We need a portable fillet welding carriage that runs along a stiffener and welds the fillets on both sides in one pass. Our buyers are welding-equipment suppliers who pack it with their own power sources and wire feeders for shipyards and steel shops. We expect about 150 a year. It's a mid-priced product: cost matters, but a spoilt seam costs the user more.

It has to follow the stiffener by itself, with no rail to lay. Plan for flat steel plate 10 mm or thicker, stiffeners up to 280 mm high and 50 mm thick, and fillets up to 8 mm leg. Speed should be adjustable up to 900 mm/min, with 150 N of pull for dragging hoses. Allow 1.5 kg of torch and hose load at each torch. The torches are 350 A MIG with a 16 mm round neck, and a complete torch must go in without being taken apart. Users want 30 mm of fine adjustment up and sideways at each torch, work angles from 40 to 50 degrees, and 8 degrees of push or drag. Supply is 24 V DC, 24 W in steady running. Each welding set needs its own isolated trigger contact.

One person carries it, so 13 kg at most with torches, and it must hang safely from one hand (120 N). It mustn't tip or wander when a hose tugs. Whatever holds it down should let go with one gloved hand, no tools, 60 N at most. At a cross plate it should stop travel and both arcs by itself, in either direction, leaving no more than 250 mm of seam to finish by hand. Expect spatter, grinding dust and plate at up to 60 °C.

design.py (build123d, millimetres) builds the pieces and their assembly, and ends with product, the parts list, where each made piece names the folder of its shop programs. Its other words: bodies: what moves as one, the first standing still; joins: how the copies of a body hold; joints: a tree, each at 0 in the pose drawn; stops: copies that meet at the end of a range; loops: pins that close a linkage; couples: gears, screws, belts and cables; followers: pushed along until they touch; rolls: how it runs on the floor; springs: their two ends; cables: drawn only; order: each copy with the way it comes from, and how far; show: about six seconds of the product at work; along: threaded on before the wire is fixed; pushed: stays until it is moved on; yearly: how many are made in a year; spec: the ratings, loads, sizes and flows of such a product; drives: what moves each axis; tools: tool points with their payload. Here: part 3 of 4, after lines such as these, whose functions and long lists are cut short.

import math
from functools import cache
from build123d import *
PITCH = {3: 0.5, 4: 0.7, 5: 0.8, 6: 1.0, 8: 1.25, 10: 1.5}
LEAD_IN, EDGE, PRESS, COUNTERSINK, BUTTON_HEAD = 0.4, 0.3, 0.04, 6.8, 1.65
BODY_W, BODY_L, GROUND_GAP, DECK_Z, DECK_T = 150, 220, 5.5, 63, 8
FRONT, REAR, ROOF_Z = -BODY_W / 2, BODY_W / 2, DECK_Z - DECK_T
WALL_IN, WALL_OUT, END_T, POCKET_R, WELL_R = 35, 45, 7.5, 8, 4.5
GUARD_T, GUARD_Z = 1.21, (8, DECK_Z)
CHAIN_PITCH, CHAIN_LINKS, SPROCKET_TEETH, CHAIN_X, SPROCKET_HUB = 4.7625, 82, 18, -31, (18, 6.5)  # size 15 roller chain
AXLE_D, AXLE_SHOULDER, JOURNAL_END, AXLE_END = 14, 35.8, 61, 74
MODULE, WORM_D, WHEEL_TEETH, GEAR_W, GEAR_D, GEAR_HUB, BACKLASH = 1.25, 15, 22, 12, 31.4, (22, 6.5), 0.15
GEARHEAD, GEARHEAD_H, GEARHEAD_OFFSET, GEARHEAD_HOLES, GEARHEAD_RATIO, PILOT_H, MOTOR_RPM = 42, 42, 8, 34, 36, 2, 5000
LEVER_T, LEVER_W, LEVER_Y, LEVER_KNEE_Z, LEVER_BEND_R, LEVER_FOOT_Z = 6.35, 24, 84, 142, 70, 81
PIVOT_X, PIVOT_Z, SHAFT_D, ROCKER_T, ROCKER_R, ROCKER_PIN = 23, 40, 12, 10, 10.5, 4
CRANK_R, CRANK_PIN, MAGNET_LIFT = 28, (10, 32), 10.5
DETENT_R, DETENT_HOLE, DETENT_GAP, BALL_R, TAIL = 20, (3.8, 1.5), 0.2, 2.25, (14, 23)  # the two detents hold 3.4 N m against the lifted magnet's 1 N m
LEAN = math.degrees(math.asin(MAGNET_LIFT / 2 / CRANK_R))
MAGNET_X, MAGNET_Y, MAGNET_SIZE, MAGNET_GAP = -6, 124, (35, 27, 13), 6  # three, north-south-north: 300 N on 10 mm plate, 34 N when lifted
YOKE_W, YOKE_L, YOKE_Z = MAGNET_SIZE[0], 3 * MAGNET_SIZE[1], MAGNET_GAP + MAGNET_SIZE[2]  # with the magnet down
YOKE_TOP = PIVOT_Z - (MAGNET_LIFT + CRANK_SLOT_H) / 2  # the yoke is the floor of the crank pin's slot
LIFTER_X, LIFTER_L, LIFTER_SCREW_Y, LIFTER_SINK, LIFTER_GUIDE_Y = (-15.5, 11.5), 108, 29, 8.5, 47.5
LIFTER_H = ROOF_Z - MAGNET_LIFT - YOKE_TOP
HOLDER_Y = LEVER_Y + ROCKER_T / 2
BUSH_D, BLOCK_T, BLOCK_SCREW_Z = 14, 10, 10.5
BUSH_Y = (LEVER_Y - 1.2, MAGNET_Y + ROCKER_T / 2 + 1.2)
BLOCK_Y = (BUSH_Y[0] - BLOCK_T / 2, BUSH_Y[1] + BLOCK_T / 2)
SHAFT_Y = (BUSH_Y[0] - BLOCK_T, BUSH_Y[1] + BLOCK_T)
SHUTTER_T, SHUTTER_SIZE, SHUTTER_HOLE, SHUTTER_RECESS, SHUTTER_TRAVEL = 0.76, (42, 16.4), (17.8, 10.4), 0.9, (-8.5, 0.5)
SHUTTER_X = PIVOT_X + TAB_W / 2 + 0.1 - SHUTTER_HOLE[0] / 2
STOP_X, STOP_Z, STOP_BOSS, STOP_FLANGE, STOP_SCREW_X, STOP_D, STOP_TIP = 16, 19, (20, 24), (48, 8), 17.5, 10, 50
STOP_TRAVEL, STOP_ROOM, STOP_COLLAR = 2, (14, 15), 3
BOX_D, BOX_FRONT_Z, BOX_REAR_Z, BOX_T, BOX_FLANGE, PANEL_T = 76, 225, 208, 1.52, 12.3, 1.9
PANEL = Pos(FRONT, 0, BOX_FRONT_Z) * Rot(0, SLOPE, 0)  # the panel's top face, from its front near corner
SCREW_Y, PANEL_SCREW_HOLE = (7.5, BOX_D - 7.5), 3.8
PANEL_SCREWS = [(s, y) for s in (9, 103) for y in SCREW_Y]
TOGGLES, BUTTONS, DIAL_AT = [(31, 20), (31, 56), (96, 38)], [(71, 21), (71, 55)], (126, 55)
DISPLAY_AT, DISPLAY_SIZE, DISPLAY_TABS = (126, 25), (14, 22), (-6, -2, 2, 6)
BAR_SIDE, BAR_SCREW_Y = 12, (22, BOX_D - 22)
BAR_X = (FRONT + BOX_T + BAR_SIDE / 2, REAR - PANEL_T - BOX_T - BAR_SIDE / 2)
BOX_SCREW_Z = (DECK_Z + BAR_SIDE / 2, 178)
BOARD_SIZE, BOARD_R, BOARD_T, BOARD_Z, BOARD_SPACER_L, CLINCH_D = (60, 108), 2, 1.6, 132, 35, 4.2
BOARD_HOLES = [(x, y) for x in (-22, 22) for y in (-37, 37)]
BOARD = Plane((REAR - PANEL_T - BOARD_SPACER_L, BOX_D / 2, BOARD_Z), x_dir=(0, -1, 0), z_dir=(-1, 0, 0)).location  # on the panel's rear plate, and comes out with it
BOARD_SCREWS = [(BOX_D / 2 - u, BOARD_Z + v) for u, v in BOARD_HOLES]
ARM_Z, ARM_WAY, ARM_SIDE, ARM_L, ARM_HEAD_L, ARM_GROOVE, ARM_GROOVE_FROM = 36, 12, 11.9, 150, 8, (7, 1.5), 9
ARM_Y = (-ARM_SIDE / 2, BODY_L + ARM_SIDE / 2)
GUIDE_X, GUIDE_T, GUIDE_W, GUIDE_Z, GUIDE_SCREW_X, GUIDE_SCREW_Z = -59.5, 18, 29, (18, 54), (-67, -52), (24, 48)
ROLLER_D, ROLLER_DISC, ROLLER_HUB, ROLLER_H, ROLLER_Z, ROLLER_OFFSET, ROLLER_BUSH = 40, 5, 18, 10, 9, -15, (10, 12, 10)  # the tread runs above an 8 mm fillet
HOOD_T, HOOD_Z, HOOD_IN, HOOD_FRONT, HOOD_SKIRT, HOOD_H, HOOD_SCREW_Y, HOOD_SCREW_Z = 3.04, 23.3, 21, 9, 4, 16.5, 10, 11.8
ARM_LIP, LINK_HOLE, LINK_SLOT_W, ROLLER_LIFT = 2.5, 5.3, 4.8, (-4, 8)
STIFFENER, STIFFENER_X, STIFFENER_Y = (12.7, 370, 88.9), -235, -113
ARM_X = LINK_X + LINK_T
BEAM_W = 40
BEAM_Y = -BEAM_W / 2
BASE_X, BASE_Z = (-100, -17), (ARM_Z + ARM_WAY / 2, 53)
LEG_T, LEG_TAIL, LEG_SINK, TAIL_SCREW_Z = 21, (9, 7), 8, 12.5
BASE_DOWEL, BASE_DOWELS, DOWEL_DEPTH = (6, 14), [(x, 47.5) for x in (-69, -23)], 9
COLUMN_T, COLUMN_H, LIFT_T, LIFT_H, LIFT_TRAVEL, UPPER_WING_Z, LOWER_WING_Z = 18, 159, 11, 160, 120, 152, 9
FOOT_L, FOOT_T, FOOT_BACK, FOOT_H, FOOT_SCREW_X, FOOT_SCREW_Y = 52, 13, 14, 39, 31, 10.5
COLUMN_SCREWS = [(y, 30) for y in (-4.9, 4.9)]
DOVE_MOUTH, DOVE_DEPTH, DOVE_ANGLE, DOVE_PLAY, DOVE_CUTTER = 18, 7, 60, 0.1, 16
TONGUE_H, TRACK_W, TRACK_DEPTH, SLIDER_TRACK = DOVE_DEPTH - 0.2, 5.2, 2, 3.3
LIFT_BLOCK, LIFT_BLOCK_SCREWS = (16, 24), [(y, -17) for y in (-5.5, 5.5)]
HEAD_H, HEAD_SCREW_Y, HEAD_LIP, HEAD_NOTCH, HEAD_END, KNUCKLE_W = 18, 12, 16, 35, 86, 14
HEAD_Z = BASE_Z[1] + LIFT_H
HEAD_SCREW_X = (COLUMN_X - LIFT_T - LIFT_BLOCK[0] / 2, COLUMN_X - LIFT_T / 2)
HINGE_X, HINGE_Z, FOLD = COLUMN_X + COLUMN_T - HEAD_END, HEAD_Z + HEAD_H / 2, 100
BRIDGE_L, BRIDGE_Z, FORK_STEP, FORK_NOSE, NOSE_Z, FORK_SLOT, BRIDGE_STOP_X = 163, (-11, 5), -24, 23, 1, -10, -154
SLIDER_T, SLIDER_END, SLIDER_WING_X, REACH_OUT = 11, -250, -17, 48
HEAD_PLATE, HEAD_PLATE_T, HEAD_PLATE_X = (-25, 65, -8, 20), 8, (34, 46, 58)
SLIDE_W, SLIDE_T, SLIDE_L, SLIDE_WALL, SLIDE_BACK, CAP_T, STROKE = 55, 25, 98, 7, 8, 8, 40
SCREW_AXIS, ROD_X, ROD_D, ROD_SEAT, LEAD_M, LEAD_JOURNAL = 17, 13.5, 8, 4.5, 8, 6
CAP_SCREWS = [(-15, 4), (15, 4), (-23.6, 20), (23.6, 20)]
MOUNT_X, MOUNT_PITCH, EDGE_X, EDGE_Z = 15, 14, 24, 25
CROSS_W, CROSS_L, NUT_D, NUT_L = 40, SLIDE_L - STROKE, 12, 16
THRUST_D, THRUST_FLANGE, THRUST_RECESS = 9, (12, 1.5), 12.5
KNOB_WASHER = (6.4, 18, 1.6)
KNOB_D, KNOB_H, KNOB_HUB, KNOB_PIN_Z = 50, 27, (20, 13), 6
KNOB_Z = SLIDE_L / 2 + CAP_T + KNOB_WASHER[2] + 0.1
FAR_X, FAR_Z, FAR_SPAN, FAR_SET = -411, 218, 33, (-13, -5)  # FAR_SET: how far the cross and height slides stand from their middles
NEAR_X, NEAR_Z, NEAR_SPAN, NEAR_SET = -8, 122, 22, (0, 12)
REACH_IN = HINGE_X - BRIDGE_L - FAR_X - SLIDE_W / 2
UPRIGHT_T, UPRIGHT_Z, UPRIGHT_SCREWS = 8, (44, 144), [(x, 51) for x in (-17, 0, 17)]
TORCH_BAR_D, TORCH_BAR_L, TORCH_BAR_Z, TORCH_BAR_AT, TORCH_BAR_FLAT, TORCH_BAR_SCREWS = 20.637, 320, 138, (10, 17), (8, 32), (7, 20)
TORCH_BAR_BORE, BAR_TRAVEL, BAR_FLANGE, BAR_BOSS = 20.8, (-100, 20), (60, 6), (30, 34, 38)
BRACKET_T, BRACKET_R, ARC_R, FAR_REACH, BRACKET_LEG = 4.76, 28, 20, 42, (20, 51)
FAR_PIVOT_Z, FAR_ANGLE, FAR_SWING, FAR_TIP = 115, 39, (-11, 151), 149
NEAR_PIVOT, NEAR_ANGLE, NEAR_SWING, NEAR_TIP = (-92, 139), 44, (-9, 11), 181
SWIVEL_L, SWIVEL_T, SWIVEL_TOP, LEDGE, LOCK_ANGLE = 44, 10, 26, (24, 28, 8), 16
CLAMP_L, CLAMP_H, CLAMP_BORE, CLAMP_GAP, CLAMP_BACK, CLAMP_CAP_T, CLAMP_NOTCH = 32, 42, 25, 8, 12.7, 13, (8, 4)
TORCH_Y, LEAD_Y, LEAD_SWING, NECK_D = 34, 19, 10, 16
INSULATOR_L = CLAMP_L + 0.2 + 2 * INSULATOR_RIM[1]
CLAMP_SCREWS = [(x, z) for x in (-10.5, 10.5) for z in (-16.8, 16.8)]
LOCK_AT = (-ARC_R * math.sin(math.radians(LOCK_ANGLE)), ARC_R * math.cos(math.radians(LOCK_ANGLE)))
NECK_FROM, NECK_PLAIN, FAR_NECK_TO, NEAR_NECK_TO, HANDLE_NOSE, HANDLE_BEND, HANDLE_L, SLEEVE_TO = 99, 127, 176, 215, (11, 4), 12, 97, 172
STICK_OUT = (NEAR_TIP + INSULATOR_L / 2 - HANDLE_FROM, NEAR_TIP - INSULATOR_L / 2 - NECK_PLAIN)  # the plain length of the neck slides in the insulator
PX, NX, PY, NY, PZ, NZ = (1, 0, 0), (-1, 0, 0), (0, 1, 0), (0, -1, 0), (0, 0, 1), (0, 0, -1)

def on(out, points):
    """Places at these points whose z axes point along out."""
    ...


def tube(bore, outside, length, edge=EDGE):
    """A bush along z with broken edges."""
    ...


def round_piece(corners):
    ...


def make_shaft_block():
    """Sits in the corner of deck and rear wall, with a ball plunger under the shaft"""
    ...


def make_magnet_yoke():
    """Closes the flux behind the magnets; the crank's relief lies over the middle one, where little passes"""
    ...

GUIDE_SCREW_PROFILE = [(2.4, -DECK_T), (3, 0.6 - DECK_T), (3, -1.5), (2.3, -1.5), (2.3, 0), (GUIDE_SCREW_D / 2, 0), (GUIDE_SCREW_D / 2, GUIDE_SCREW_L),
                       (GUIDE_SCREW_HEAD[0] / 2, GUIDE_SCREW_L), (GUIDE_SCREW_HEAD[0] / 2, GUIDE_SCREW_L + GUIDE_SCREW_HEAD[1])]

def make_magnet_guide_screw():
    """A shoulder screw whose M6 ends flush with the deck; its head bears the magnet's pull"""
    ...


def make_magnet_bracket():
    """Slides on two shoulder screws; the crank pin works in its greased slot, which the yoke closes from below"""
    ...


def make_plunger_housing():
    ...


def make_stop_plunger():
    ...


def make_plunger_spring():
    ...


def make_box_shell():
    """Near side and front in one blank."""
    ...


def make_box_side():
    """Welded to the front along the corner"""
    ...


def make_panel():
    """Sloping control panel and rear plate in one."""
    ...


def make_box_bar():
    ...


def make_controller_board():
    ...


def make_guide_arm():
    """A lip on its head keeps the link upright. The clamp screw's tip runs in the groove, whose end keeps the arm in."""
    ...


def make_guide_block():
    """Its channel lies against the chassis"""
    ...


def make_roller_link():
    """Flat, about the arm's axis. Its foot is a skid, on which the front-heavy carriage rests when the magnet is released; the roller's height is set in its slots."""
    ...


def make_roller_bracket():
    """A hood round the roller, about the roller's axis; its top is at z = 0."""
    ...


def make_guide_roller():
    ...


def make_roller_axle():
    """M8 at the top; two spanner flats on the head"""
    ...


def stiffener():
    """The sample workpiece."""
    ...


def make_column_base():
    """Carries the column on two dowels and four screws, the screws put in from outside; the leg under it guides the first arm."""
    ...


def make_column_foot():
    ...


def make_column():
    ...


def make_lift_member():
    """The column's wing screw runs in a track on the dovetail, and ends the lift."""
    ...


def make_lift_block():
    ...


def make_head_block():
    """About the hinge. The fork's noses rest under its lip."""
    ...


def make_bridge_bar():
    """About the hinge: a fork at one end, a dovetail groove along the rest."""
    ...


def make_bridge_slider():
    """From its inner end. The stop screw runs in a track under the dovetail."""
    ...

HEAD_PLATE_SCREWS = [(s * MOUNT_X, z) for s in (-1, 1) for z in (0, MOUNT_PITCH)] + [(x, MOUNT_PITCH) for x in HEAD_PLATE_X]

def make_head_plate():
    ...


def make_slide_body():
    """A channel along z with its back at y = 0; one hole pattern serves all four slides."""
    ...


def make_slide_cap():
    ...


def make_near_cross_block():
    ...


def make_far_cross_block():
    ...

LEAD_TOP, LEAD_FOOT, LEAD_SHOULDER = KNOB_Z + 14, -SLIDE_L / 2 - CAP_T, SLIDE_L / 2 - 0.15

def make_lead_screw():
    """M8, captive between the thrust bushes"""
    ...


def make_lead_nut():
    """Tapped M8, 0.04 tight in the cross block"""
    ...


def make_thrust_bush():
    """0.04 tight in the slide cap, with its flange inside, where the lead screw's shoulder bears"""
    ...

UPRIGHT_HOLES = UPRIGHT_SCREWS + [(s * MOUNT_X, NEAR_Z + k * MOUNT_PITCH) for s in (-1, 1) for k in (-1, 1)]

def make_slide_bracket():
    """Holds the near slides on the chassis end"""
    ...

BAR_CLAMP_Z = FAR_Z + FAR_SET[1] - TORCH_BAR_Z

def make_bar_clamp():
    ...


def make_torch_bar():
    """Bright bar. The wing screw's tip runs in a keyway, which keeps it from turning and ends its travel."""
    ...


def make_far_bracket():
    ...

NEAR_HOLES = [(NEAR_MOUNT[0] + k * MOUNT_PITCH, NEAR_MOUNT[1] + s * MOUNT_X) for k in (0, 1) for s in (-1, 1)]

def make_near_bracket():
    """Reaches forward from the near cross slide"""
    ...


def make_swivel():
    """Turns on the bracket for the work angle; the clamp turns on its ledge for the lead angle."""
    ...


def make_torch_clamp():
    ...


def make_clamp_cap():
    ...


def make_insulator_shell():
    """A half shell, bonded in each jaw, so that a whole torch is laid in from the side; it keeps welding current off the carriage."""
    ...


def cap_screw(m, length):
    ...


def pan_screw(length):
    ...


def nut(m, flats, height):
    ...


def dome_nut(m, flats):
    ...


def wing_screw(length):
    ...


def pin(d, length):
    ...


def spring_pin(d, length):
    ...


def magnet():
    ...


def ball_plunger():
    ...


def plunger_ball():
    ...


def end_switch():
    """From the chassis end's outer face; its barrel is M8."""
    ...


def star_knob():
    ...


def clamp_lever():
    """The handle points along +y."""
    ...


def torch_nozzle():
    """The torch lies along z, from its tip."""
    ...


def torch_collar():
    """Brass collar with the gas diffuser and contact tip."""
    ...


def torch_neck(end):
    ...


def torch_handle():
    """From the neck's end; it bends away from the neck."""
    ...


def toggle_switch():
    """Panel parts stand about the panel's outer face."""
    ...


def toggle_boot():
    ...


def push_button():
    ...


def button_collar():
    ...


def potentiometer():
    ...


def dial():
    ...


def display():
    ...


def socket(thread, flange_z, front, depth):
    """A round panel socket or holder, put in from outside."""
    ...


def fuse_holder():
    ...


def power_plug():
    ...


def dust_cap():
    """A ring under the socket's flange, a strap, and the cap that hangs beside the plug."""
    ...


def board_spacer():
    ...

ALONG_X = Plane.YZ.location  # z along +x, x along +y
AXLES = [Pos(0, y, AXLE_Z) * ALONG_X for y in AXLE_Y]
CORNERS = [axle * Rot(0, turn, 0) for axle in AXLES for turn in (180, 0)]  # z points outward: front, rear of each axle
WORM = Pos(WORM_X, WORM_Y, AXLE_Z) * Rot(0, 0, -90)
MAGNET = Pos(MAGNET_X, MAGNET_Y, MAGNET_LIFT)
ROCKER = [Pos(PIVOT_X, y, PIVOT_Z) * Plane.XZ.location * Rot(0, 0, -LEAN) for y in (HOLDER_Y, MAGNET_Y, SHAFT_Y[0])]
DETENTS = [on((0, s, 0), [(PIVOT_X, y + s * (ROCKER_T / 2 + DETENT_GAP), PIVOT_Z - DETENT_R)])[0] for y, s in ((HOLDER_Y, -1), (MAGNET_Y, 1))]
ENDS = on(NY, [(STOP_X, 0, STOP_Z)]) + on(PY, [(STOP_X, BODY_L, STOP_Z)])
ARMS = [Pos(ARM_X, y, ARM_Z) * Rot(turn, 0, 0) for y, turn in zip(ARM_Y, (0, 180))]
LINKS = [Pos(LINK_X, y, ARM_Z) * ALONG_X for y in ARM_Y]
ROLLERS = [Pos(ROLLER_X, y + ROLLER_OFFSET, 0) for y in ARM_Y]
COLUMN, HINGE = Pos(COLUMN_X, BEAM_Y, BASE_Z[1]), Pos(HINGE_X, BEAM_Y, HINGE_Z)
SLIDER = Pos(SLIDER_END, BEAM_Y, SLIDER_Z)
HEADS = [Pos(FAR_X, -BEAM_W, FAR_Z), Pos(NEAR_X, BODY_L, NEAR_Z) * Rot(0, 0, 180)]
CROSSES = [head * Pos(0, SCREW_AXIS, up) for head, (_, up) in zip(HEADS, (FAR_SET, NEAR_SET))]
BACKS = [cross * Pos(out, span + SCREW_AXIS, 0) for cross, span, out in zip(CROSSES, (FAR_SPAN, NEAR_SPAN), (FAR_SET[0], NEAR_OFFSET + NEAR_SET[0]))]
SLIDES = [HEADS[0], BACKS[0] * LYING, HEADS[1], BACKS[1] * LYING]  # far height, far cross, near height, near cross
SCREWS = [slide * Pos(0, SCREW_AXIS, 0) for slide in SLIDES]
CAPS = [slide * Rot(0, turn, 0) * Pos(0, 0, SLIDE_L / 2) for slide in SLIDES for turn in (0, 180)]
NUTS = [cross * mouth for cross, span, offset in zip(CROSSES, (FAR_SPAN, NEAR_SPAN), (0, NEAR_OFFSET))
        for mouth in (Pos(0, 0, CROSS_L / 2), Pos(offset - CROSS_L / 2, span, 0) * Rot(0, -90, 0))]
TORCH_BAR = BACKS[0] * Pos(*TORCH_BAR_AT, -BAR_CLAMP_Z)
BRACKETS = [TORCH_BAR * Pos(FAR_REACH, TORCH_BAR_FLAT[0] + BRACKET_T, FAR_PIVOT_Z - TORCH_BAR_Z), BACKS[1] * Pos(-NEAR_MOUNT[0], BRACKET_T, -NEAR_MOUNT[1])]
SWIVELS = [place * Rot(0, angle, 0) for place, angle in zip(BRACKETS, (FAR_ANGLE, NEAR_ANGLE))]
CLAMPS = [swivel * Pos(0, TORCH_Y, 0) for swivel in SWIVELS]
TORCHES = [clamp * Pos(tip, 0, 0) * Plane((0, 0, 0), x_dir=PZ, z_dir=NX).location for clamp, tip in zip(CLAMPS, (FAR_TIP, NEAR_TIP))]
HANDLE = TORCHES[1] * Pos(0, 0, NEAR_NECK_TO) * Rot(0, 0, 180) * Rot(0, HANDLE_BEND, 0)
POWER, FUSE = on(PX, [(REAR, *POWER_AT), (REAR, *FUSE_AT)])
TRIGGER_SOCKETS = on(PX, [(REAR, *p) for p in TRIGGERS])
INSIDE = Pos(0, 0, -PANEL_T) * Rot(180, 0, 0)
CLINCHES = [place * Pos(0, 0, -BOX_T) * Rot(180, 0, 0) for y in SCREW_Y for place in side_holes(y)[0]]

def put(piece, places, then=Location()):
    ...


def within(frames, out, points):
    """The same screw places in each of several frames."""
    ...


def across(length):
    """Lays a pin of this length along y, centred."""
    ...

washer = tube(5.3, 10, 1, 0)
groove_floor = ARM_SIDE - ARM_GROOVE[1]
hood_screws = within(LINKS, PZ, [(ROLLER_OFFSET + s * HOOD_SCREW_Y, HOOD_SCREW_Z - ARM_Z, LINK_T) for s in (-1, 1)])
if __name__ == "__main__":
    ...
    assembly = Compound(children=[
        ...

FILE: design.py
        *put(make_shaft_block(), [Pos(PIVOT_X, y, PIVOT_Z) * Plane.XZ.location for y in BLOCK_Y]),  # Shaft block
        *put(round_piece([(6, 1), (10, 1), (10, 0), (7, 0), (7, -8), (6, -8)]), on(PY, [(PIVOT_X, BUSH_Y[0], PIVOT_Z)]) + on(NY, [(PIVOT_X, BUSH_Y[1], PIVOT_Z)])),  # Shaft bush
        *put(cap_screw(4, 16), on(PX, [(WALL_OUT - 4.2, y, PIVOT_Z + s * BLOCK_SCREW_Z) for y in BLOCK_Y for s in (-1, 1)])),  # Shaft block screw
        *put(ball_plunger(), DETENTS),  # Ball plunger
        *put(plunger_ball(), DETENTS, Pos(0, 0, math.sqrt(BALL_R ** 2 - (DETENT_HOLE[0] / 2) ** 2) - DETENT_GAP)),  # Detent ball
        *put(nut(8, 13, 4), DETENTS, Pos(0, 0, LEVER_Y - SHAFT_Y[0] - DETENT_GAP)),  # Plunger lock nut
        MAGNET * Pos(0, 0, YOKE_Z) * make_magnet_yoke(),  # Magnet yoke-1
        *put(magnet(), [MAGNET * Pos(0, k * MAGNET_SIZE[1], YOKE_Z) for k in (-1, 0, 1)]),  # Magnet
        MAGNET * Pos(0, 0, YOKE_TOP) * make_magnet_bracket(),  # Magnet bracket-1
        *put(cap_screw(5, 16), within([MAGNET], PZ, [(0, s * LIFTER_SCREW_Y, YOKE_TOP + LIFTER_H - LIFTER_SINK) for s in (-1, 1)])),  # Yoke screw
        *put(make_magnet_guide_screw(), on(NZ, [(MAGNET_X, MAGNET_Y + s * LIFTER_GUIDE_Y, ROOF_Z) for s in (-1, 1)])),  # Magnet guide screw

        *put(make_plunger_housing(), ENDS),  # Plunger housing
        *put(make_stop_plunger(), ENDS),  # Stop plunger
        *put(make_plunger_spring(), ENDS),  # Plunger spring
        *put(cap_screw(4, 12), within(ENDS, PZ, [(s * STOP_SCREW_X, 0, STOP_FLANGE[1] - 3) for s in (-1, 1)])),  # Housing screw
        *put(end_switch(), ENDS),  # End switch
        *put(pin(4, 6.5), ENDS, Pos(0, 0, STOP_TRAVEL - 6.5)),  # End switch button

        make_box_shell(),  # Box shell-1
        make_box_side(),  # Box side-1
        *put(round_piece([(1.5, -0.9), (CLINCH_D / 2, -0.9), (CLINCH_D / 2, 0), (3.15, 0), (3.15, 1.5), (1.5, 1.5)]), CLINCHES),  # Clinch nut
        make_panel(),  # Panel-1
        *put(make_box_bar(), [Pos(x, 0, DECK_Z) for x in BAR_X]),  # Box bar
        *put(cap_screw(4, 20), on(PZ, [(x, y, DECK_Z + BAR_SIDE) for x in BAR_X for y in BAR_SCREW_Y])),  # Box bar screw
        *put(pan_screw(10), on(NX, [(FRONT, y, BOX_SCREW_Z[0]) for y in SCREW_Y]) + on(PX, [(REAR, y, BOX_SCREW_Z[0]) for y in SCREW_Y])),  # Box screw
        *put(pan_screw(6), [PANEL * Pos(*p) for p in PANEL_SCREWS] + on(PX, [(REAR, y, BOX_SCREW_Z[1]) for y in SCREW_Y])),  # Panel screw
        BOARD * make_controller_board(),  # Controller board-1
        *put(board_spacer(), [BOARD * Pos(*hole) for hole in BOARD_HOLES]),  # Board spacer
        *put(pan_screw(6), [BOARD * Pos(u, v, BOARD_T) for u, v in BOARD_HOLES] + on(PX, [(REAR, y, z) for y, z in BOARD_SCREWS])),  # Board screw
        *put(toggle_switch(), [PANEL * Pos(*p) for p in TOGGLES]),  # Toggle switch
        *put(toggle_boot(), [PANEL * Pos(*p) for p in TOGGLES]),  # Toggle boot
        PANEL * Pos(*BUTTONS[0]) * push_button(),  # Start button-1
        PANEL * Pos(*BUTTONS[1]) * push_button(),  # Stop button-1
        PANEL * Pos(*BUTTONS[0]) * button_collar(),  # Start collar-1
        PANEL * Pos(*BUTTONS[1]) * button_collar(),  # Stop collar-1
        PANEL * Pos(*DIAL_AT) * potentiometer(),  # Speed potentiometer-1
        PANEL * Pos(*DIAL_AT) * nut(7, 10, 2),  # Potentiometer nut-1
        PANEL * Pos(*DIAL_AT) * dial(),  # Speed knob-1
        PANEL * Pos(*DISPLAY_AT) * display(),  # Speed display-1
        POWER * socket(20, 1, 8, 10),  # Power socket-1
        POWER * INSIDE * nut(20, 23, 3),  # Power socket nut-1
        POWER * dust_cap(),  # Dust cap-1
        POWER * power_plug(),  # Power plug-1
        FUSE * fuse_holder(),  # Fuse holder-1
        *put(socket(12, 0, 6, 9), TRIGGER_SOCKETS),  # Trigger socket
        *put(nut(12, 15, 3), [FUSE] + TRIGGER_SOCKETS, INSIDE),  # Panel nut

        *put(make_guide_arm(), ARMS),  # Guide arm
        Pos(GUIDE_X, BODY_L, ARM_Z) * make_guide_block(),  # Guide block-1
        *put(cap_screw(5, 20), on(PY, [(x, BODY_L + GUIDE_T - 5.2, z) for x in GUIDE_SCREW_X for z in GUIDE_SCREW_Z])),  # Guide block screw
        on(NY, [(GUIDE_X, -groove_floor - 12, ARM_Z)])[0] * cap_screw(5, 12),  # Arm clamp screw-1
        on(PY, [(GUIDE_X, BODY_L + groove_floor + 12, ARM_Z)])[0] * wing_screw(12),  # Arm wing screw-1
        *put(make_roller_link(), LINKS),  # Roller link
        *put(cap_screw(5, 16), within(LINKS, NZ, [(0, 0, 0)])),  # Link screw
        *put(make_roller_bracket(), ROLLERS, Pos(0, 0, HOOD_Z)),  # Roller bracket
        *put(tube(4.3, 9, 0.8, 0), hood_screws),  # Roller bracket washer
        *put(cap_screw(4, 10), hood_screws, Pos(0, 0, 0.8)),  # Roller bracket screw
        *put(make_guide_roller(), ROLLERS, Pos(0, 0, ROLLER_Z)),  # Guide roller
        *put(tube(*ROLLER_BUSH, 0.2), ROLLERS, Pos(0, 0, ROLLER_Z)),  # Roller bush
        *put(tube(10.2, 18, 1, 0), ROLLERS, Pos(0, 0, HOOD_Z - HOOD_T - 1.15)),  # Thrust washer
        *put(make_roller_axle(), ROLLERS, Pos(0, 0, ROLLER_Z - 0.1)),  # Roller axle
        *put(dome_nut(8, 13), ROLLERS, Pos(0, 0, HOOD_Z)),  # Roller nut

        make_column_base(),  # Column base-1
        *put(cap_screw(5, 20), on(NY, [(x, LEG_SINK - LEG_T, GUIDE_SCREW_Z[0]) for x in GUIDE_SCREW_X])),  # Base screw
        *put(cap_screw(5, 10), on(NY, [(x, 5.2 - LEG_TAIL[0], TAIL_SCREW_Z) for x in GUIDE_SCREW_X])),  # Base lower screw
        *put(pin(*BASE_DOWEL), on(NY, [(x, BASE_DOWEL[1] / 2, z) for x, z in BASE_DOWELS])),  # Base dowel
        COLUMN * Pos(COLUMN_T, 0, 0) * make_column_foot(),  # Column foot-1
        *put(cap_screw(5, 16), within([COLUMN], PZ, [(COLUMN_T + FOOT_SCREW_X, s * FOOT_SCREW_Y, FOOT_T - 5.2) for s in (-1, 1)])),  # Foot screw
        COLUMN * make_column(),  # Column-1
        *put(cap_screw(4, 12), within([COLUMN], NX, [(DOVE_DEPTH + 5.2, y, z) for y, z in COLUMN_SCREWS])),  # Column screw
        COLUMN * make_lift_member(),  # Lift member-1
        COLUMN * Pos(TONGUE_H - TRACK_DEPTH + 20, 0, UPPER_WING_Z) * ALONG_X * Rot(0, 0, 25) * wing_screw(20),  # Wing screw-1
        COLUMN * Pos(DOVE_DEPTH - 20, 0, LOWER_WING_Z) * Rot(0, -90, 0) * Rot(0, 0, 75) * wing_screw(20),  # Wing screw-2
        COLUMN * Pos(-LIFT_T, 0, LIFT_H) * make_lift_block(),  # Lift block-1
        *put(cap_screw(4, 20), within([COLUMN], NX, [(4.2 - LIFT_T - LIFT_BLOCK[0], y, LIFT_H + z) for y, z in LIFT_BLOCK_SCREWS])),  # Lift block screw
        HINGE * make_head_block(),  # Head block-1
        *put(cap_screw(5, 20), on(PZ, [(x, BEAM_Y + s * HEAD_SCREW_Y, HEAD_Z + HEAD_H - 8) for x in HEAD_SCREW_X for s in (-1, 1)])),  # Head screw
        HINGE * make_bridge_bar(),  # Bridge bar-1
        HINGE * Rot(0, 0, 180) * Pos(0, BEAM_Y, 0) * Plane.XZ.location * Rot(0, 0, 5) * clamp_lever(),  # Clamp lever-1
        HINGE * Pos(BRIDGE_STOP_X, 0, BRIDGE_Z[0]) * Rot(180, 0, 0) * cap_screw(4, 12),  # Bridge stop screw-1
        SLIDER * make_bridge_slider(),  # Bridge slider-1
        SLIDER * Pos(SLIDER_WING_X, 0, 20 - DOVE_DEPTH) * Rot(0, 0, 25) * wing_screw(20),  # Wing screw-3
        HEADS[0] * make_head_plate(),  # Head plate-1
        *put(cap_screw(5, 10), within(HEADS[:1], NY, [(x, 5.2 - HEAD_PLATE_T, z) for x, z in HEAD_PLATE_SCREWS])),  # Head plate screw

        *put(make_slide_body(), SLIDES),  # Slide body
        *put(make_slide_cap(), CAPS),  # Slide cap
        *put(cap_screw(3, 10), within(CAPS, PZ, [(x, y, CAP_T - 3.2) for x, y in CAP_SCREWS])),  # Slide cap screw
        *put(make_thrust_bush(), CAPS, Pos(0, SCREW_AXIS, THRUST_FLANGE[1]) * Rot(180, 0, 0)),  # Thrust bush
        *put(pin(ROD_D - 0.03, SLIDE_L + 8), [screw * Pos(s * ROD_X, 0, -SLIDE_L / 2 - 4) for screw in SCREWS for s in (-1, 1)]),  # Guide rod

        *put(make_lead_screw(), SCREWS),  # Lead screw
        *put(tube(*KNOB_WASHER, 0), SCREWS, Pos(0, 0, SLIDE_L / 2 + CAP_T)),  # Knob washer
        *put(star_knob(), SCREWS, Pos(0, 0, KNOB_Z)),  # Star knob
        *put(spring_pin(2.5, 18), SCREWS, Pos(0, 0, KNOB_Z + KNOB_PIN_Z) * Rot(0, 0, 90) * across(18)),  # Knob pin
        CROSSES[0] * make_far_cross_block(),  # Far cross block-1
        CROSSES[1] * make_near_cross_block(),  # Near cross block-1
        *put(make_lead_nut(), NUTS),  # Lead nut
        Pos(NEAR_X, BODY_L, 0) * make_slide_bracket(),  # Slide bracket-1
        *put(cap_screw(5, 16), on(PY, [(NEAR_X + x, BODY_L + UPRIGHT_T, z) for x, z in UPRIGHT_HOLES])),  # Slide bracket screw

        BACKS[0] * make_bar_clamp(),  # Bar clamp-1
        *put(cap_screw(4, 12), within(BACKS[:1], PY, [(a * EDGE_Z, BAR_FLANGE[1], b * EDGE_X) for a in (-1, 1) for b in (-1, 1)])),  # Bar clamp screw
        TORCH_BAR * make_torch_bar(),  # Torch bar-1
        TORCH_BAR * on(PY, [(0, TORCH_BAR_FLAT[0] + 12, BAR_CLAMP_Z)])[0] * wing_screw(12),  # Bar wing screw-1
        BRACKETS[0] * Plane.XZ.location * make_far_bracket(),  # Far bracket-1
        *put(washer, within([TORCH_BAR], PY, [(0, TORCH_BAR_FLAT[0] + BRACKET_T, z) for z in TORCH_BAR_SCREWS])),  # Far bracket washer
        *put(cap_screw(5, 16), within([TORCH_BAR], PY, [(0, TORCH_BAR_FLAT[0] + BRACKET_T + 1, z) for z in TORCH_BAR_SCREWS])),  # Far bracket screw
        BRACKETS[1] * Plane.XZ.location * make_near_bracket(),  # Near bracket-1
        *put(cap_screw(5, 12), within(BRACKETS[1:], PY, [(u, 0, v) for u, v in NEAR_HOLES])),  # Near bracket screw
        *put(make_swivel(), SWIVELS),  # Swivel
        *put(cap_screw(5, 12), within(SWIVELS, NY, [(0, -BRACKET_T, 0)])),  # Pivot screw
        *put(washer, within(SWIVELS, NY, [(LOCK_AT[0], -BRACKET_T, LOCK_AT[1])])),  # Angle lock washer
        *put(cap_screw(5, 12), within(SWIVELS, NY, [(LOCK_AT[0], -BRACKET_T - 1, LOCK_AT[1])])),  # Angle lock screw
        *put(make_torch_clamp(), CLAMPS),  # Torch clamp
        *put(tube(6.4, 12, 0.5, 0), within(SWIVELS, NZ, [(0, LEAD_Y, -CLAMP_H / 2 - LEDGE[2])])),  # Spring washer
        *put(cap_screw(6, 16), within(SWIVELS, NZ, [(0, LEAD_Y, -CLAMP_H / 2 - LEDGE[2] - 0.5)])),  # Lead angle screw
        *put(make_clamp_cap(), CLAMPS),  # Clamp cap
        *put(cap_screw(4, 30), within(CLAMPS, PY, [(x, CLAMP_GAP / 2 + CLAMP_CAP_T, z) for x, z in CLAMP_SCREWS])),  # Clamp screw
        *put(make_insulator_shell(), [clamp * Rot(turn, 0, 0) for clamp in CLAMPS for turn in (180, 0)], Pos(INSULATOR_L / 2, 0, 0) * Rot(0, -90, 0)),  # Insulator shell
        *put(torch_nozzle(), TORCHES),  # Torch nozzle
        *put(torch_collar(), TORCHES, Rot(0, 0, 50)),  # Torch collar
        TORCHES[0] * torch_neck(FAR_NECK_TO),  # Far torch neck-1
        TORCHES[1] * torch_neck(NEAR_NECK_TO),  # Near torch neck-1
        HANDLE * torch_handle(),  # Torch handle-1

        Pos(STIFFENER_X, STIFFENER_Y, 0) * stiffener(),  # Stiffener-1
    ])


# ---------------------------------------------------------------- product

def copies(name, first, last=None):
    """copies("Pin", 3) are the first three; copies("Pin", 2, 4) the second to the fourth."""
    return [f"{name}-{k}" for k in (range(first, last + 1) if last else range(1, first + 1))]


def each(k, *names):
    return [f"{name}-{k}" for name in names]


def spot(place, *point):
    return [round(v, 3) for v in (place * Pos(*point or (0, 0, 0))).position]


def way(place, direction):
    return [round(v, 5) for v in (place * Pos(*direction)).position - place.position]


def step(names, direction=None, travel=40):
    names = [names] if isinstance(names, str) else names
    return {"put": names, "from": list(direction), "travel": travel} if direction else {"put": names}


def thread(male, d, pitch, z0, z1):
    return {"threads": [{"male": male, "d": d, "pitch": pitch, "from": [0, 0, z0], "to": [0, 0, z1]}]}


def unit(name, finish, grams, material="steel", **more):
    return {"bought": name, "finish": finish, "material": material, "grams": grams, **more}


ALU, SILVER, BLACK, PLASTIC = "aluminium 6061-T6", "#d2d0cc anodised aluminium", "blackened steel", "black plastic"
MADE = [
    (ALU, SILVER, ["Chassis", "Column base", "Column foot", "Column", "Lift member", "Lift block", "Head block", "Bridge bar", "Bridge slider", "Head plate", "Slide body",
                   "Slide cap", "Far cross block", "Near cross block", "Slide bracket", "Bar clamp", "Torch bar", "Swivel", "Torch clamp", "Clamp cap", "Guide arm",
                   "Guide block", "Plunger housing", "Shaft block", "Magnet bracket"]),
    (ALU, "aluminium", ["Box bar", "Wheel hub", "Worm spacer"]),
    ("aluminium 5052-H32", SILVER, ["Panel", "Bearing plate", "Under cover"]),
    ("aluminium 5052-H32", "aluminium", ["Gear case"]),
    ("steel DC01", "#0a64ad paint", ["Box shell", "Box side"]),
    ("structural steel S355", BLACK, ["Lever"]),
    ("alloy steel 42CrMo4", BLACK, ["Lever shaft"]),
    ("mild steel S235", BLACK, ["Far bracket", "Near bracket", "Roller link"]),
    ("mild steel S235", "brass", ["Roller bracket"]),
    ("mild steel S235", "zinc steel", ["Magnet yoke"]),
    ("steel C45", BLACK, ["Axle", "Lever holder", "Lift crank", "Guide roller"]),
    ("free-cutting steel 11SMnPb30", BLACK, ["Wheel spacer", "Coupling", "Magnet guide screw", "Lead screw", "Roller axle"]),
    ("case-hardening steel 16MnCr5", "steel", ["Worm"]),
    ("brass C360", "brass", ["Lead nut", "Thrust bush", "Stop plunger", "Chain guide"]),
    ("brass C260", "brass", ["Spatter guard"]),
    ("stainless steel 304", "stainless steel", ["Magnet shoe", "Slot shutter", "Shutter frame", "Plunger spring"]),
    (ALU, "#1c1c20 anodised aluminium", ["Grip"]),
    ("phenolic laminate", "#3a2a20 plastic", ["Insulator shell"]),
    ("rubber NBR", "black rubber", ["Tyre"]),
    ("silicone", "#b4452c rubber", ["Axle seal"]),
    ("FR4", "green plastic", ["Controller board"]),
]
BLACK_SCREWS = {
    "M4x10": ["Roller bracket screw"], "M4x12": ["Column screw", "Housing screw", "Bridge stop screw", "Bar clamp screw"], "M4x16": ["Shaft block screw"],
    "M4x20": ["Box bar screw", "Lift block screw"], "M4x30": ["Clamp screw"], "M4x50": ["Motor screw"], "M5x10": ["Head plate screw", "Base lower screw"],
    "M5x12": ["Arm clamp screw", "Near bracket screw", "Pivot screw", "Angle lock screw"], "M5x20": ["Chain guide screw", "Head screw", "Base screw", "Guide block screw"],
    "M5x16": ["Lever screw", "Link screw", "Yoke screw", "Foot screw", "Slide bracket screw", "Far bracket screw"], "M6x16": ["Lead angle screw"]}
STANDARD = {
    "ISO7380 M3x6": ["Guard screw", "Gear case screw", "Shutter frame screw"], "ISO10642 M3x8": ["Cover screw"], "ISO4762 M3x10": ["Slide cap screw"],
    "ISO7045 M3x6": ["Panel screw", "Board screw"], "ISO7045 M3x10": ["Box screw"], "ISO7380 M3x10": ["Bearing plate screw"],
    "ISO4762 M10x90": ["Grip screw"], "DIN1587 M10": ["Grip nut"], "DIN1587 M8": ["Roller nut"], "ISO4032 M10": ["Wheel nut"], "ISO4035 M8": ["Plunger lock nut"],
    "ISO7089 M10": ["Wheel washer"], "DIN137 M10": ["Wheel spring washer"], "DIN137 M6": ["Spring washer"], "ISO7089 M5": ["Far bracket washer", "Angle lock washer"],
    "ISO2338 10x32": ["Crank pin"], "ISO2338 6x14": ["Base dowel"], "ISO7089 M4": ["Roller bracket washer"], "CLINCH M3": ["Clinch nut"],
    "BEARING 6200": ["Axle bearing inner ring", "Axle bearing outer ring"], "BEARING 698": ["Worm bearing inner ring", "Worm bearing outer ring"]}
MOTOR = f"DC geared motor 24 V 12 W {MOTOR_RPM} rpm, 42 mm, {GEARHEAD_RATIO}:1, with Hall encoder"
TORCH, END_SWITCH, PLUNGER = "MIG welding torch 350 A", "push-button limit switch M8, 30 V 1 A, normally closed", "spring ball plunger M8 x 18, heavy spring, 36 to 60 N"
TOGGLE, START, STOP = "changeover toggle switch 30 V 3 A with sealing boot", "push button 30 V 3 A, normally open", "push button 30 V 3 A, normally closed"
DIAL, POWER_SOCKET = "potentiometer 10 k 0.5 W, knurled shaft 6", "round panel socket 20 mm, 3 pins, 250 V 5 A"
UNITS = {
    "Gearmotor": unit(MOTOR, "zinc steel", 520), "Gearmotor shaft": unit(MOTOR, "steel", 12),
    "Sprocket": unit(f"sprocket for size 15 chain, {SPROCKET_TEETH} teeth, bore {AXLE_D}, with pin hole", BLACK, 15),
    "Chain": unit(f"roller chain size 15, {CHAIN_LINKS} links", "steel", 33),
    "Worm wheel": unit(f"throated bronze worm wheel, module {MODULE}, {WHEEL_TEETH} teeth, right hand, bore {AXLE_D}, with pin hole", "bronze", 64, "phosphor bronze"),
    "Wheel key": unit("parallel key DIN 6885 A 3x3x10", "steel", 0.7),
    "Sprocket pin": unit("spring pin ISO 8752 2.5x18", BLACK, 0.4), "Knob pin": unit("spring pin ISO 8752 2.5x18", BLACK, 0.4),
    "Coupling pin": unit("spring pin ISO 8752 2.5x12", BLACK, 0.3), "Worm wheel pin": unit("spring pin ISO 8752 3x22", BLACK, 0.8), "Rocker pin": unit("spring pin ISO 8752 4x20", BLACK, 1.3),
    "Shaft bush": unit("flanged PTFE-lined bush 12x14x9", "bronze", 4), "Roller bush": unit("PTFE-lined bush 10x12x10", "bronze", 2.5),
    "Chain guide washer": unit("thick washer DIN 7349 5.3x15x2", BLACK, 2.4),
    "Knob washer": unit("brass washer DIN 9021 6.4x18x1.6", "brass", 3, "brass"),
    "Thrust washer": unit("PTFE thrust washer 10x18x1", "white plastic", 0.4, "PTFE"),
    "Ball plunger": unit(PLUNGER, BLACK, 5, **thread(True, 8, 1.25, 0, 18)), "Detent ball": unit(PLUNGER, "steel", 0.4),
    "Magnet": unit("neodymium block magnet N42SH 35x27x13", "nickel", 92),
    "Guide rod": unit("hardened and ground shaft 8 f7 x 106", "chrome", 41),
    "Star knob": unit("star knob 50, bore 6, with pin hole", PLASTIC, 26, "bakelite"),
    "Wing screw": unit("wing screw DIN 316 M5x20", "zinc steel", 9, **thread(True, 5, 0.8, 0, -20)),
    "Arm wing screw": unit("wing screw DIN 316 M5x12", "zinc steel", 8, **thread(True, 5, 0.8, 0, -12)),
    "Bar wing screw": unit("wing screw DIN 316 M5x12", "zinc steel", 8, **thread(True, 5, 0.8, 0, -12)),
    "Clamp lever": unit("adjustable clamp lever 68, M8x40", "black paint", 78, "zinc", **thread(True, 8, 1.25, -(BEAM_W + KNUCKLE_W) / 2, -BEAM_W)),
    "End switch": unit(END_SWITCH, "nickel", 8, "brass", **thread(True, 8, 1.25, -0.5, -END_T)), "End switch button": unit(END_SWITCH, PLASTIC, 0.2, "acetal"),
    "Toggle switch": unit(TOGGLE, PLASTIC, 18, "bakelite", **thread(True, 12, 0.75, -PANEL_T, 6)), "Toggle boot": unit(TOGGLE, PLASTIC, 4, "brass", **thread(False, 12, 0.75, 0, 7)),
    "Start button": unit(START, PLASTIC, 8, "PA6", **thread(True, 12, 0.75, -PANEL_T, 12)), "Start collar": unit(START, "#2a62d8 plastic", 3, "PA6", **thread(False, 12, 0.75, 0, 12)),
    "Stop button": unit(STOP, PLASTIC, 8, "PA6", **thread(True, 12, 0.75, -PANEL_T, 12)), "Stop collar": unit(STOP, PLASTIC, 3, "PA6", **thread(False, 12, 0.75, 0, 12)),
    "Speed potentiometer": unit(DIAL, "zinc steel", 9, **thread(True, 7, 0.75, -PANEL_T, 4.5)), "Potentiometer nut": unit(DIAL, "zinc steel", 1, **thread(False, 7, 0.75, 0, 2)),
    "Speed knob": unit("fluted push-on knob 22, bore 6", PLASTIC, 4, "ABS"),
    "Speed display": unit("three-digit LED display module 5 V 0.1 W", "#d8143c plastic", 5, "PC"),
    "Power socket": unit(POWER_SOCKET, "nickel", 16, "zinc", threads=thread(True, 20, 1, -10, 1)["threads"] + thread(True, 20, 1, 2.5, 8)["threads"]),
    "Power socket nut": unit(POWER_SOCKET, "nickel", 3, "zinc", **thread(False, 20, 1, 0, 3)),
    "Power plug": unit("round keyed cable plug 20 mm, 3 pins, 250 V 5 A, with cord clamp", "nickel", 32, "zinc", **thread(False, 20, 1, 3.5, 8)),
    "Dust cap": unit("rubber dust cap for 20 mm socket", "black rubber", 4, "rubber"),
    "Fuse holder": unit("panel fuse holder 5x20 with 2 A fuse", PLASTIC, 7, "bakelite", **thread(True, 12, 1, -10, 0)),
    "Trigger socket": unit("round keyed panel socket 12 mm, 2 pins, 125 V 5 A", "nickel", 7, "zinc", **thread(True, 12, 1, -9, 0)),
    "Panel nut": unit("panel nut M12x1", "nickel", 2, "brass", **thread(False, 12, 1, 0, 3)),
    "Board spacer": unit("hexagon spacer M3 x 35, tapped at both ends", "nickel", 7, "brass",
                         threads=thread(False, 3, 0.5, 0, -8)["threads"] + thread(False, 3, 0.5, -BOARD_SPACER_L, 8 - BOARD_SPACER_L)["threads"]),
    "Grommet": unit("push-in cable grommet 10 x 7", "black rubber", 1, "rubber"),
    "Torch nozzle": unit(TORCH, "#b9aaa0 nickel", 62, "copper"), "Torch collar": unit(TORCH, "brass", 70, "brass"),
    "Far torch neck": unit(TORCH, PLASTIC, 75, "copper"), "Near torch neck": unit(TORCH, PLASTIC, 105, "copper"), "Torch handle": unit(TORCH, PLASTIC, 260, "PA6"),
}
pieces = {name: {"folder": name.lower().replace(" ", "_"), "material": material, "finish": finish} for material, finish, names in MADE for name in names}
pieces["Stiffener"] = {"bought": "flat bar 12.7 x 88.9 x 370, the sample workpiece", "material": "aluminium", "finish": "#dcd8d4 aluminium", "prop": True}
pieces["Chassis"]["threads"] = [{"male": False, "d": 6, "pitch": PITCH[6], "from": [MAGNET_X, y, ROOF_Z], "to": [MAGNET_X, y, DECK_Z]} for y in (MAGNET_Y - LIFTER_GUIDE_Y, MAGNET_Y + LIFTER_GUIDE_Y)]
pieces["Shaft block"]["threads"] = [{"male": False, "d": 8, "pitch": PITCH[8], "from": [0, -DETENT_R, BLOCK_T / 2], "to": [0, -DETENT_R, -BLOCK_T / 2]}]
pieces["Magnet guide screw"] |= thread(True, 6, PITCH[6], GUIDE_SCREW_PROFILE[2][1], -DECK_T)
pieces["Lead screw"] |= thread(True, LEAD_M, PITCH[LEAD_M], -LEAD_SHOULDER, LEAD_SHOULDER)
pieces["Lead nut"] |= thread(False, LEAD_M, PITCH[LEAD_M], 0, -NUT_L)
pieces |= {name: {"bought": f"ISO4762 {size}", "finish": BLACK} for size, names in BLACK_SCREWS.items() for name in names}
pieces |= {name: {"bought": size} for size, names in STANDARD.items() for name in names} | UNITS

WHEEL_PARTS = ("Axle bearing inner ring", "Wheel spacer", "Wheel key", "Wheel hub", "Tyre", "Wheel washer", "Wheel spring washer", "Wheel nut")
SLIDE_NAMES = ("far height", "far cross", "near height", "near cross")


def slide_parts(k):
    return [*each(k, "Slide body", "Knob washer"), *copies("Slide cap screw", 8 * k - 7, 8 * k), *[c for name in ("Slide cap", "Thrust bush", "Guide rod") for c in copies(name, 2 * k - 1, 2 * k)]]


bodies = {
    "chassis": ["Chassis-1"],
    **{f"axle {k}": [*each(k, "Axle", "Sprocket", "Sprocket pin"), *each(2 * k - 1, *WHEEL_PARTS), *each(2 * k, *WHEEL_PARTS), *(each(1, "Worm wheel", "Worm wheel pin") if k == 1 else [])] for k in (1, 2)},
    "worm": [*each(1, "Worm", "Coupling", "Coupling pin", "Gearmotor shaft"), *copies("Worm bearing inner ring", 2)],
    "lever": [*each(1, "Lever", "Grip", "Grip screw", "Grip nut", "Lever holder", "Lift crank", "Crank pin", "Lever shaft"), *copies("Lever screw", 2), *copies("Rocker pin", 2)],
    "magnet": [*each(1, "Magnet bracket", "Magnet yoke"), *copies("Magnet", 3), *copies("Yoke screw", 2)],
    "shutter": ["Slot shutter-1"],
    **{f"detent {k}": [f"Detent ball-{k}"] for k in (1, 2)},
    **{f"plunger {k}": [f"Stop plunger-{k}"] for k in (1, 2)},
    **{f"switch button {k}": [f"End switch button-{k}"] for k in (1, 2)},
    **{f"guide arm {k}": each(k, "Guide arm", "Roller link", "Link screw") for k in (1, 2)},
    **{f"roller carrier {k}": [*each(k, "Roller bracket", "Roller axle", "Roller nut", "Thrust washer"),
                               *[c for n in (2 * k - 1, 2 * k) for c in each(n, "Roller bracket screw", "Roller bracket washer")]] for k in (1, 2)},
    **{f"roller {k}": each(k, "Guide roller", "Roller bush") for k in (1, 2)},
    "lift": [*each(1, "Lift member", "Lift block", "Head block"), "Wing screw-2", *copies("Lift block screw", 2), *copies("Head screw", 4)],
    "bridge": each(1, "Bridge bar", "Clamp lever", "Bridge stop screw"),
    "bridge slider": [*each(1, "Bridge slider", "Head plate"), "Wing screw-3", *copies("Head plate screw", 7), *slide_parts(1)],
    "far block": ["Far cross block-1", *copies("Lead nut", 2)],
    "far slide": [*slide_parts(2), *each(1, "Bar clamp", "Bar wing screw"), *copies("Bar clamp screw", 4)],
    "torch bar": [*each(1, "Torch bar", "Far bracket"), *copies("Far bracket washer", 2), *copies("Far bracket screw", 2)],
    "near block": ["Near cross block-1", *copies("Lead nut", 3, 4)],
    "near slide": [*slide_parts(4), "Near bracket-1", *copies("Near bracket screw", 4)],
    **{f"{name} screw": each(k, "Lead screw", "Star knob", "Knob pin") for k, name in enumerate(SLIDE_NAMES, 1)},
    **{f"{side} swivel": each(k, "Swivel", "Pivot screw", "Angle lock washer", "Angle lock screw") for k, side in ((1, "far"), (2, "near"))},
    **{f"{side} clamp": [*each(k, "Torch clamp", "Clamp cap", "Spring washer", "Lead angle screw"), *copies("Clamp screw", 4 * k - 3, 4 * k), *copies("Insulator shell", 2 * k - 1, 2 * k), *rest]
       for k, side, rest in ((1, "far", each(1, "Torch nozzle", "Torch collar", "Far torch neck")), (2, "near", []))},
    "workpiece": ["Stiffener-1"],
    "near torch": [*each(2, "Torch nozzle", "Torch collar"), *each(1, "Near torch neck", "Torch handle")],
}

joins = [  # spring pins, wrapped bushes and clinch nuts are drawn at their fitted sizes
    *[[f"Axle bearing outer ring-{k}", "Chassis-1", "press"] for k in range(1, 5)],
    *[[f"Tyre-{k}", f"Wheel hub-{k}", "overmould"] for k in range(1, 5)],
    *[[f"Axle seal-{k}", f"Bearing plate-{k}" if k < 5 else "Gear case-1", "press"] for k in range(1, 7)],
    *[[f"{pin_name}-{k}", f"{host}-{k}", "press"] for k in (1, 2) for pin_name, host in (("Sprocket pin", "Axle"), ("Shaft bush", "Shaft block"), ("Roller bush", "Guide roller"))],
    *[[f"{name}-{k}", host, "press"] for k in (1, 2) for name, host in (("Worm bearing outer ring", "Chassis-1"), ("Rocker pin", "Lever shaft-1"), ("Base dowel", "Chassis-1"))],
    ["Worm wheel pin-1", "Axle-1", "press"], ["Coupling pin-1", "Worm-1", "press"], ["Crank pin-1", "Lift crank-1", "press"],
    *[[name, "Magnet yoke-1", "glue"] for name in copies("Magnet", 3)], ["Magnet shoe-1", "Under cover-1", "glue"],
    ["Speed display-1", "Panel-1", "glue"], ["Speed knob-1", "Speed potentiometer-1", "press"], ["Grommet-1", "Chassis-1", "snap"],
    ["Box side-1", "Box shell-1", "weld"],
    *[[f"Clinch nut-{k}", "Box shell-1" if k < 4 else "Box side-1", "press"] for k in range(1, 7)],
    *[[f"Thrust bush-{k}", f"Slide cap-{k}", "press"] for k in range(1, 9)],
    *[[f"Knob pin-{k}", f"Lead screw-{k}", "press"] for k in range(1, 5)],
    *[[f"Lead nut-{k}", "Far cross block-1" if k < 3 else "Near cross block-1", "press"] for k in range(1, 5)],
    *[[f"Insulator shell-{n}", f"{jaw_name}-{k}", "glue"] for k in (1, 2) for n, jaw_name in ((2 * k - 1, "Torch clamp"), (2 * k, "Clamp cap"))],
    ["Insulator shell-2", "Far torch neck-1", "clamp"],
]


def joint(name, kind, on_body, moves, at, axis, span=None, **more):
    return {"name": name, "type": kind, "on": on_body, "moves": moves, "at": list(at), "axis": list(axis), **({"range": list(span)} if span else {}), **more}


TURN = 360 / PITCH[LEAD_M]  # degrees of a knob for each millimetre
SLIDE_SET = (FAR_SET[1], -FAR_SET[0], NEAR_SET[1], -NEAR_SET[0])  # along each screw, toward its knob
SLIDE_RANGE = [(-STROKE / 2 - at, STROKE / 2 - at) for at in SLIDE_SET]
SLIDE_BODIES = [("bridge slider", "far block"), ("far block", "far slide"), ("chassis", "near block"), ("near block", "near slide")]
SLIDE_HAND = (-1, 1, -1, 1)  # a height slide moves its nut, a cross slide its screw
CROSS_BLOCKS = ["Far cross block-1"] * 2 + ["Near cross block-1"] * 2
ARM_TRAVEL = (BASE_X[0] - ARM_X, FRONT - GUARD_T - BUTTON_HEAD - ARM_X - ARM_HEAD_L)
RAISED = {"bridge lift": LIFT_TRAVEL}
DRAWN_BACK = {"near stick-out": STICK_OUT[1]}
KNOBS_BACK = {"near height knob": -TURN * SLIDE_RANGE[2][1], "near cross knob": TURN * SLIDE_RANGE[3][1]}
CLEAR = [RAISED, RAISED, DRAWN_BACK, DRAWN_BACK | {"near work angle": 4}]  # what takes each torch clear of the work

joints = [
    joint("travel", "hinge", "chassis", "axle 1", spot(AXLES[0]), NX),
    joint("second axle", "hinge", "chassis", "axle 2", spot(AXLES[1]), NX),
    joint("worm", "hinge", "chassis", "worm", spot(WORM), PZ),
    joint("magnet lever", "hinge", "chassis", "lever", spot(ROCKER[0]), PY, (-2 * LEAN, 0), holds_by=["Detent ball-1", "Lever holder-1"]),
    joint("magnet lift", "slide", "chassis", "magnet", spot(MAGNET, 0, 0, YOKE_TOP), PZ, (-MAGNET_LIFT, 0)),
    joint("shutter", "slide", "chassis", "shutter", (SHUTTER_X, HOLDER_Y, DECK_Z - SHUTTER_RECESS), PX, SHUTTER_TRAVEL),
    *[joint(f"detent {k}", "slide", "chassis", f"detent {k}", spot(DETENTS[k - 1]), way(DETENTS[k - 1], PZ), (0, 1.2)) for k in (1, 2)],
    *[joint(f"end stop {k}", "slide", "chassis", f"plunger {k}", spot(ENDS[k - 1]), way(ENDS[k - 1], NZ), (0, STOP_TRAVEL)) for k in (1, 2)],
    *[joint(f"end switch {k}", "slide", "chassis", f"switch button {k}", spot(ENDS[k - 1]), way(ENDS[k - 1], NZ), (0, STOP_TRAVEL + 0.5)) for k in (1, 2)],
    *[joint(f"guide arm {k}", "slide", "chassis", f"guide arm {k}", (GUIDE_X, ARM_Y[k - 1], ARM_Z), PX, (0, ARM_TRAVEL[k - 1]), holds_by=[screw, f"Guide arm-{k}"])
      for k, screw in ((1, "Arm clamp screw-1"), (2, "Arm wing screw-1"))],
    *[joint(f"roller height {k}", "slide", f"guide arm {k}", f"roller carrier {k}", spot(LINKS[k - 1]), PZ, ROLLER_LIFT, holds_by=[f"Roller bracket washer-{2 * k}", f"Roller link-{k}"])
      for k in (1, 2)],
    *[joint(f"guide roller {k}", "hinge", f"roller carrier {k}", f"roller {k}", spot(ROLLERS[k - 1], 0, 0, ROLLER_Z + ROLLER_H / 2), PZ) for k in (1, 2)],
    joint("bridge lift", "slide", "chassis", "lift", spot(COLUMN, 0, 0, COLUMN_H / 2), PZ, (0, LIFT_TRAVEL), holds_by=["Wing screw-1", "Lift member-1"]),
    joint("bridge fold", "hinge", "lift", "bridge", spot(HINGE), PY, (0, FOLD), holds_by=["Bridge bar-1", "Head block-1"]),
    joint("bridge reach", "slide", "bridge", "bridge slider", spot(SLIDER), NX, (-REACH_IN, REACH_OUT), holds_by=["Wing screw-3", "Bridge bar-1"], after=RAISED),
    *[joint(name, "slide", *SLIDE_BODIES[k], spot(SCREWS[k]), way(SCREWS[k], PZ), SLIDE_RANGE[k]) for k, name in enumerate(SLIDE_NAMES)],
    *[joint(f"{name} knob", "hinge", SLIDE_BODIES[k][k % 2], f"{name} screw", spot(SCREWS[k]), way(SCREWS[k], PZ), sorted(SLIDE_HAND[k] * TURN * v for v in SLIDE_RANGE[k]),
            after=CLEAR[k]) for k, name in enumerate(SLIDE_NAMES)],
    joint("torch bar", "slide", "far slide", "torch bar", spot(TORCH_BAR, 0, 0, BAR_CLAMP_Z), PZ, BAR_TRAVEL, holds_by=["Bar wing screw-1", "Torch bar-1"], after=RAISED),
    joint("far work angle", "hinge", "torch bar", "far swivel", spot(SWIVELS[0]), PY, FAR_SWING, holds_by=["Angle lock washer-1", "Far bracket-1"], after=RAISED),
    joint("near work angle", "hinge", "near slide", "near swivel", spot(SWIVELS[1]), NY, NEAR_SWING, holds_by=["Angle lock washer-2", "Near bracket-1"], after=DRAWN_BACK),
    *[joint(f"{side} lead angle", "hinge", f"{side} swivel", f"{side} clamp", spot(SWIVELS[k - 1], 0, LEAD_Y, -CLAMP_H / 2), way(SWIVELS[k - 1], PZ), (-LEAD_SWING, LEAD_SWING),
            holds_by=each(k, "Spring washer", "Swivel")) for k, side in ((1, "far"), (2, "near"))],
    joint("near stick-out", "slide", "near clamp", "near torch", spot(CLAMPS[1]), way(TORCHES[1], PZ), STICK_OUT, holds_by=["Insulator shell-4", "Near torch neck-1"], after=KNOBS_BACK),
    joint("seam", "slide", "chassis", "workpiece", (STIFFENER_X, 0, 0), PY, (0, STIFFENER[1]), loose=True),
]

stops = [{"joint": name, "at": at, "between": [a, b]} for name, at, a, b in [
    ("magnet lift", -MAGNET_LIFT, "Magnet bracket-1", "Magnet guide screw-1"), ("magnet lift", 0, "Magnet bracket-1", "Chassis-1"),
    *[("shutter", at, "Slot shutter-1", "Chassis-1") for at in SHUTTER_TRAVEL],
    *[(f"end stop {k}", at, f"Stop plunger-{k}", other) for k in (1, 2) for at, other in ((0, f"Plunger housing-{k}"), (STOP_TRAVEL, "Chassis-1"))],
    ("guide arm 1", 0, "Guide arm-1", "Arm clamp screw-1"), ("guide arm 1", ARM_TRAVEL[0], "Roller link-1", "Column base-1"),
    ("guide arm 2", 0, "Guide arm-2", "Arm wing screw-1"), ("guide arm 2", ARM_TRAVEL[1], "Guide arm-2", "Guard screw-5"),
    *[(f"roller height {k}", at, f"Roller bracket screw-{2 * k}", f"Roller link-{k}") for k in (1, 2) for at in ROLLER_LIFT],
    ("bridge lift", 0, "Lift member-1", "Column base-1"), ("bridge lift", LIFT_TRAVEL, "Lift member-1", "Wing screw-1"),
    ("bridge fold", 0, "Bridge bar-1", "Head block-1"), ("bridge fold", FOLD, "Bridge bar-1", "Head block-1"),
    ("bridge reach", -REACH_IN, "Slide body-1", "Bridge bar-1"), ("bridge reach", REACH_OUT, "Bridge slider-1", "Bridge stop screw-1"),
    *[(name, SLIDE_RANGE[k][end], CROSS_BLOCKS[k], f"Slide cap-{2 * k + 2 - (end + k) % 2}") for k, name in enumerate(SLIDE_NAMES) for end in (0, 1)],
    *[("torch bar", at, "Torch bar-1", "Bar wing screw-1") for at in BAR_TRAVEL],
    ("near stick-out", STICK_OUT[0], "Torch handle-1", "Insulator shell-3"), ("near stick-out", STICK_OUT[1], "Near torch neck-1", "Insulator shell-3"),
    *[("far work angle", at, "Angle lock screw-1", "Far bracket-1") for at in FAR_SWING],
    *[("near work angle", at, "Angle lock screw-2", "Near bracket-1") for at in NEAR_SWING],
    *[(f"{side} lead angle", s * LEAD_SWING, f"Torch clamp-{k}", f"Swivel-{k}") for k, side in ((1, "far"), (2, "near")) for s in (-1, 1)],
]]


def slide_steps(k):
    """Builds slide k round its cross block."""
    top, foot = way(SLIDES[k - 1], PZ), way(SLIDES[k - 1], NZ)
    return [*[{"group": f"slide cap {n}", "steps": [step(f"Slide cap-{n}"), step(f"Thrust bush-{n}", inside)]} for n, inside in ((2 * k - 1, foot), (2 * k, top))],
            step(f"Lead nut-{k}", top), step(f"Lead screw-{k}", top, 130), step(copies("Guide rod", 2 * k - 1, 2 * k), top, 130),
            step(f"@slide cap {2 * k}", foot), step(f"Slide body-{k}", way(SLIDES[k - 1], NY)), step(copies("Slide cap screw", 8 * k - 3, 8 * k), foot),
            step(f"@slide cap {2 * k - 1}", top), step(copies("Slide cap screw", 8 * k - 7, 8 * k - 4), top),
            step(f"Knob washer-{k}", top), step(f"Star knob-{k}", top), step(f"Knob pin-{k}", way(SLIDES[k - 1], PX))]


def holder_steps(k, side, *handle):
    """Swivel and clamp, on a bracket that is in place; the torch is laid in whole."""
    out, back = (way(SWIVELS[k - 1], v) for v in (PY, NY))
    return [{"group": f"holder {k}", "steps": [step(f"Torch clamp-{k}"), step(f"Insulator shell-{2 * k - 1}", out), step(f"Swivel-{k}", back),
                                               *[step(name, way(SWIVELS[k - 1], NZ)) for name in each(k, "Spring washer", "Lead angle screw")]]},
            step(f"@holder {k}", out, 60), step(f"Angle lock washer-{k}", back, 20), step(each(k, "Pivot screw", "Angle lock screw"), back, 20),
            step([*each(k, "Torch nozzle", "Torch collar"), f"{side} torch neck-1", *handle], out),
            {"group": f"clamp cap {k}", "steps": [step(f"Clamp cap-{k}"), step(f"Insulator shell-{2 * k}", back)]},
            step(f"@clamp cap {k}", out), step(copies("Clamp screw", 4 * k - 3, 4 * k), out)]


def arm_steps(k):
    return {"group": f"guide arm {k}", "steps": [
        step(f"Guide roller-{k}"), step(f"Roller bush-{k}", PZ), step(f"Roller axle-{k}", NZ), step(f"Thrust washer-{k}", PZ), step(f"Roller bracket-{k}", PZ), step(f"Roller nut-{k}", PZ),
        step(f"Roller link-{k}", PX), *[step(copies(name, 2 * k - 1, 2 * k), PX) for name in ("Roller bracket washer", "Roller bracket screw")],
        step(f"Guide arm-{k}", PX), step(f"Link screw-{k}", NX)]}


def bearing_steps(k):
    out = way(CORNERS[k - 1], PZ)
    return [step(each(k, "Axle bearing inner ring", "Axle bearing outer ring"), out, 50), step(f"Bearing plate-{k}", out), step(copies("Bearing plate screw", 2 * k - 1, 2 * k), out)]


def wheel_steps(k):
    out = way(CORNERS[k - 1], PZ)
    return [step(f"Axle seal-{k}", out), step(f"Wheel spacer-{k}", out), step(f"Wheel key-{k}", NZ),
            {"group": f"wheel {k}", "steps": [step(f"Wheel hub-{k}"), step(f"Tyre-{k}", out)]}, step(f"@wheel {k}", out),  # the tyre is not slid on but vulcanised on its hub
            *[step(name, out) for name in each(k, "Wheel washer", "Wheel spring washer", "Wheel nut")]]


PANEL_UP, PANEL_DOWN = way(PANEL, PZ), way(PANEL, NZ)
order = [
    step("Chassis-1"),
    *[{"put": each(k, "End switch", "End switch button"), "path": [way(ENDS[k - 1], (0, 0, -12)), [0, 0, -40]]} for k in (1, 2)],
    {"group": "worm", "steps": [step("Worm-1"), step(each(1, "Worm bearing inner ring", "Worm bearing outer ring"), NZ), step(each(2, "Worm bearing inner ring", "Worm bearing outer ring"), PZ),
                                step("Coupling-1", PZ), step("Coupling pin-1", PY)]},
    step("@worm", PZ, 70), step("Worm spacer-1", PZ), step(each(1, "Gearmotor", "Gearmotor shaft"), PZ), step(copies("Motor screw", 4), PZ, 130),  # the chassis is warmed for its bearings
    {"group": "gear case", "steps": [step("Gear case-1"), step("Axle seal-5", NX), step("Axle seal-6", PX)]}, step("@gear case", NZ, 60), step(copies("Gear case screw", 2), NZ, 60),
    {"put": ["Worm wheel-1"], "path": [[0, -6.5, 0], [0, 0, -50]]}, step(copies("Sprocket", 2), NZ, 50), step(copies("Axle", 2), PX, 160),
    *[s for k in range(1, 5) for s in bearing_steps(k)],
    step([*copies("Sprocket pin", 2), "Worm wheel pin-1"], NZ),
    {"put": ["Chain-1"], "in_place": "opened"}, {"put": ["Chain guide-1"], "path": [[9, 0, 0], [0, 0, -40]]},  # the chain is closed and tensioned before the magnets go in
    step(copies("Chain guide washer", 2), NX), step(copies("Chain guide screw", 2), NX),
    {"group": "magnet", "steps": [step("Magnet yoke-1"), *[step(name, NZ) for name in copies("Magnet", 3)], step("Magnet bracket-1", PZ), step(copies("Yoke screw", 2), PZ)]},
    *[{"group": f"shaft block {k}", "steps": [step(f"Shaft block-{k}"), step(f"Shaft bush-{k}", side)]} for k, side in ((1, PY), (2, NY))],
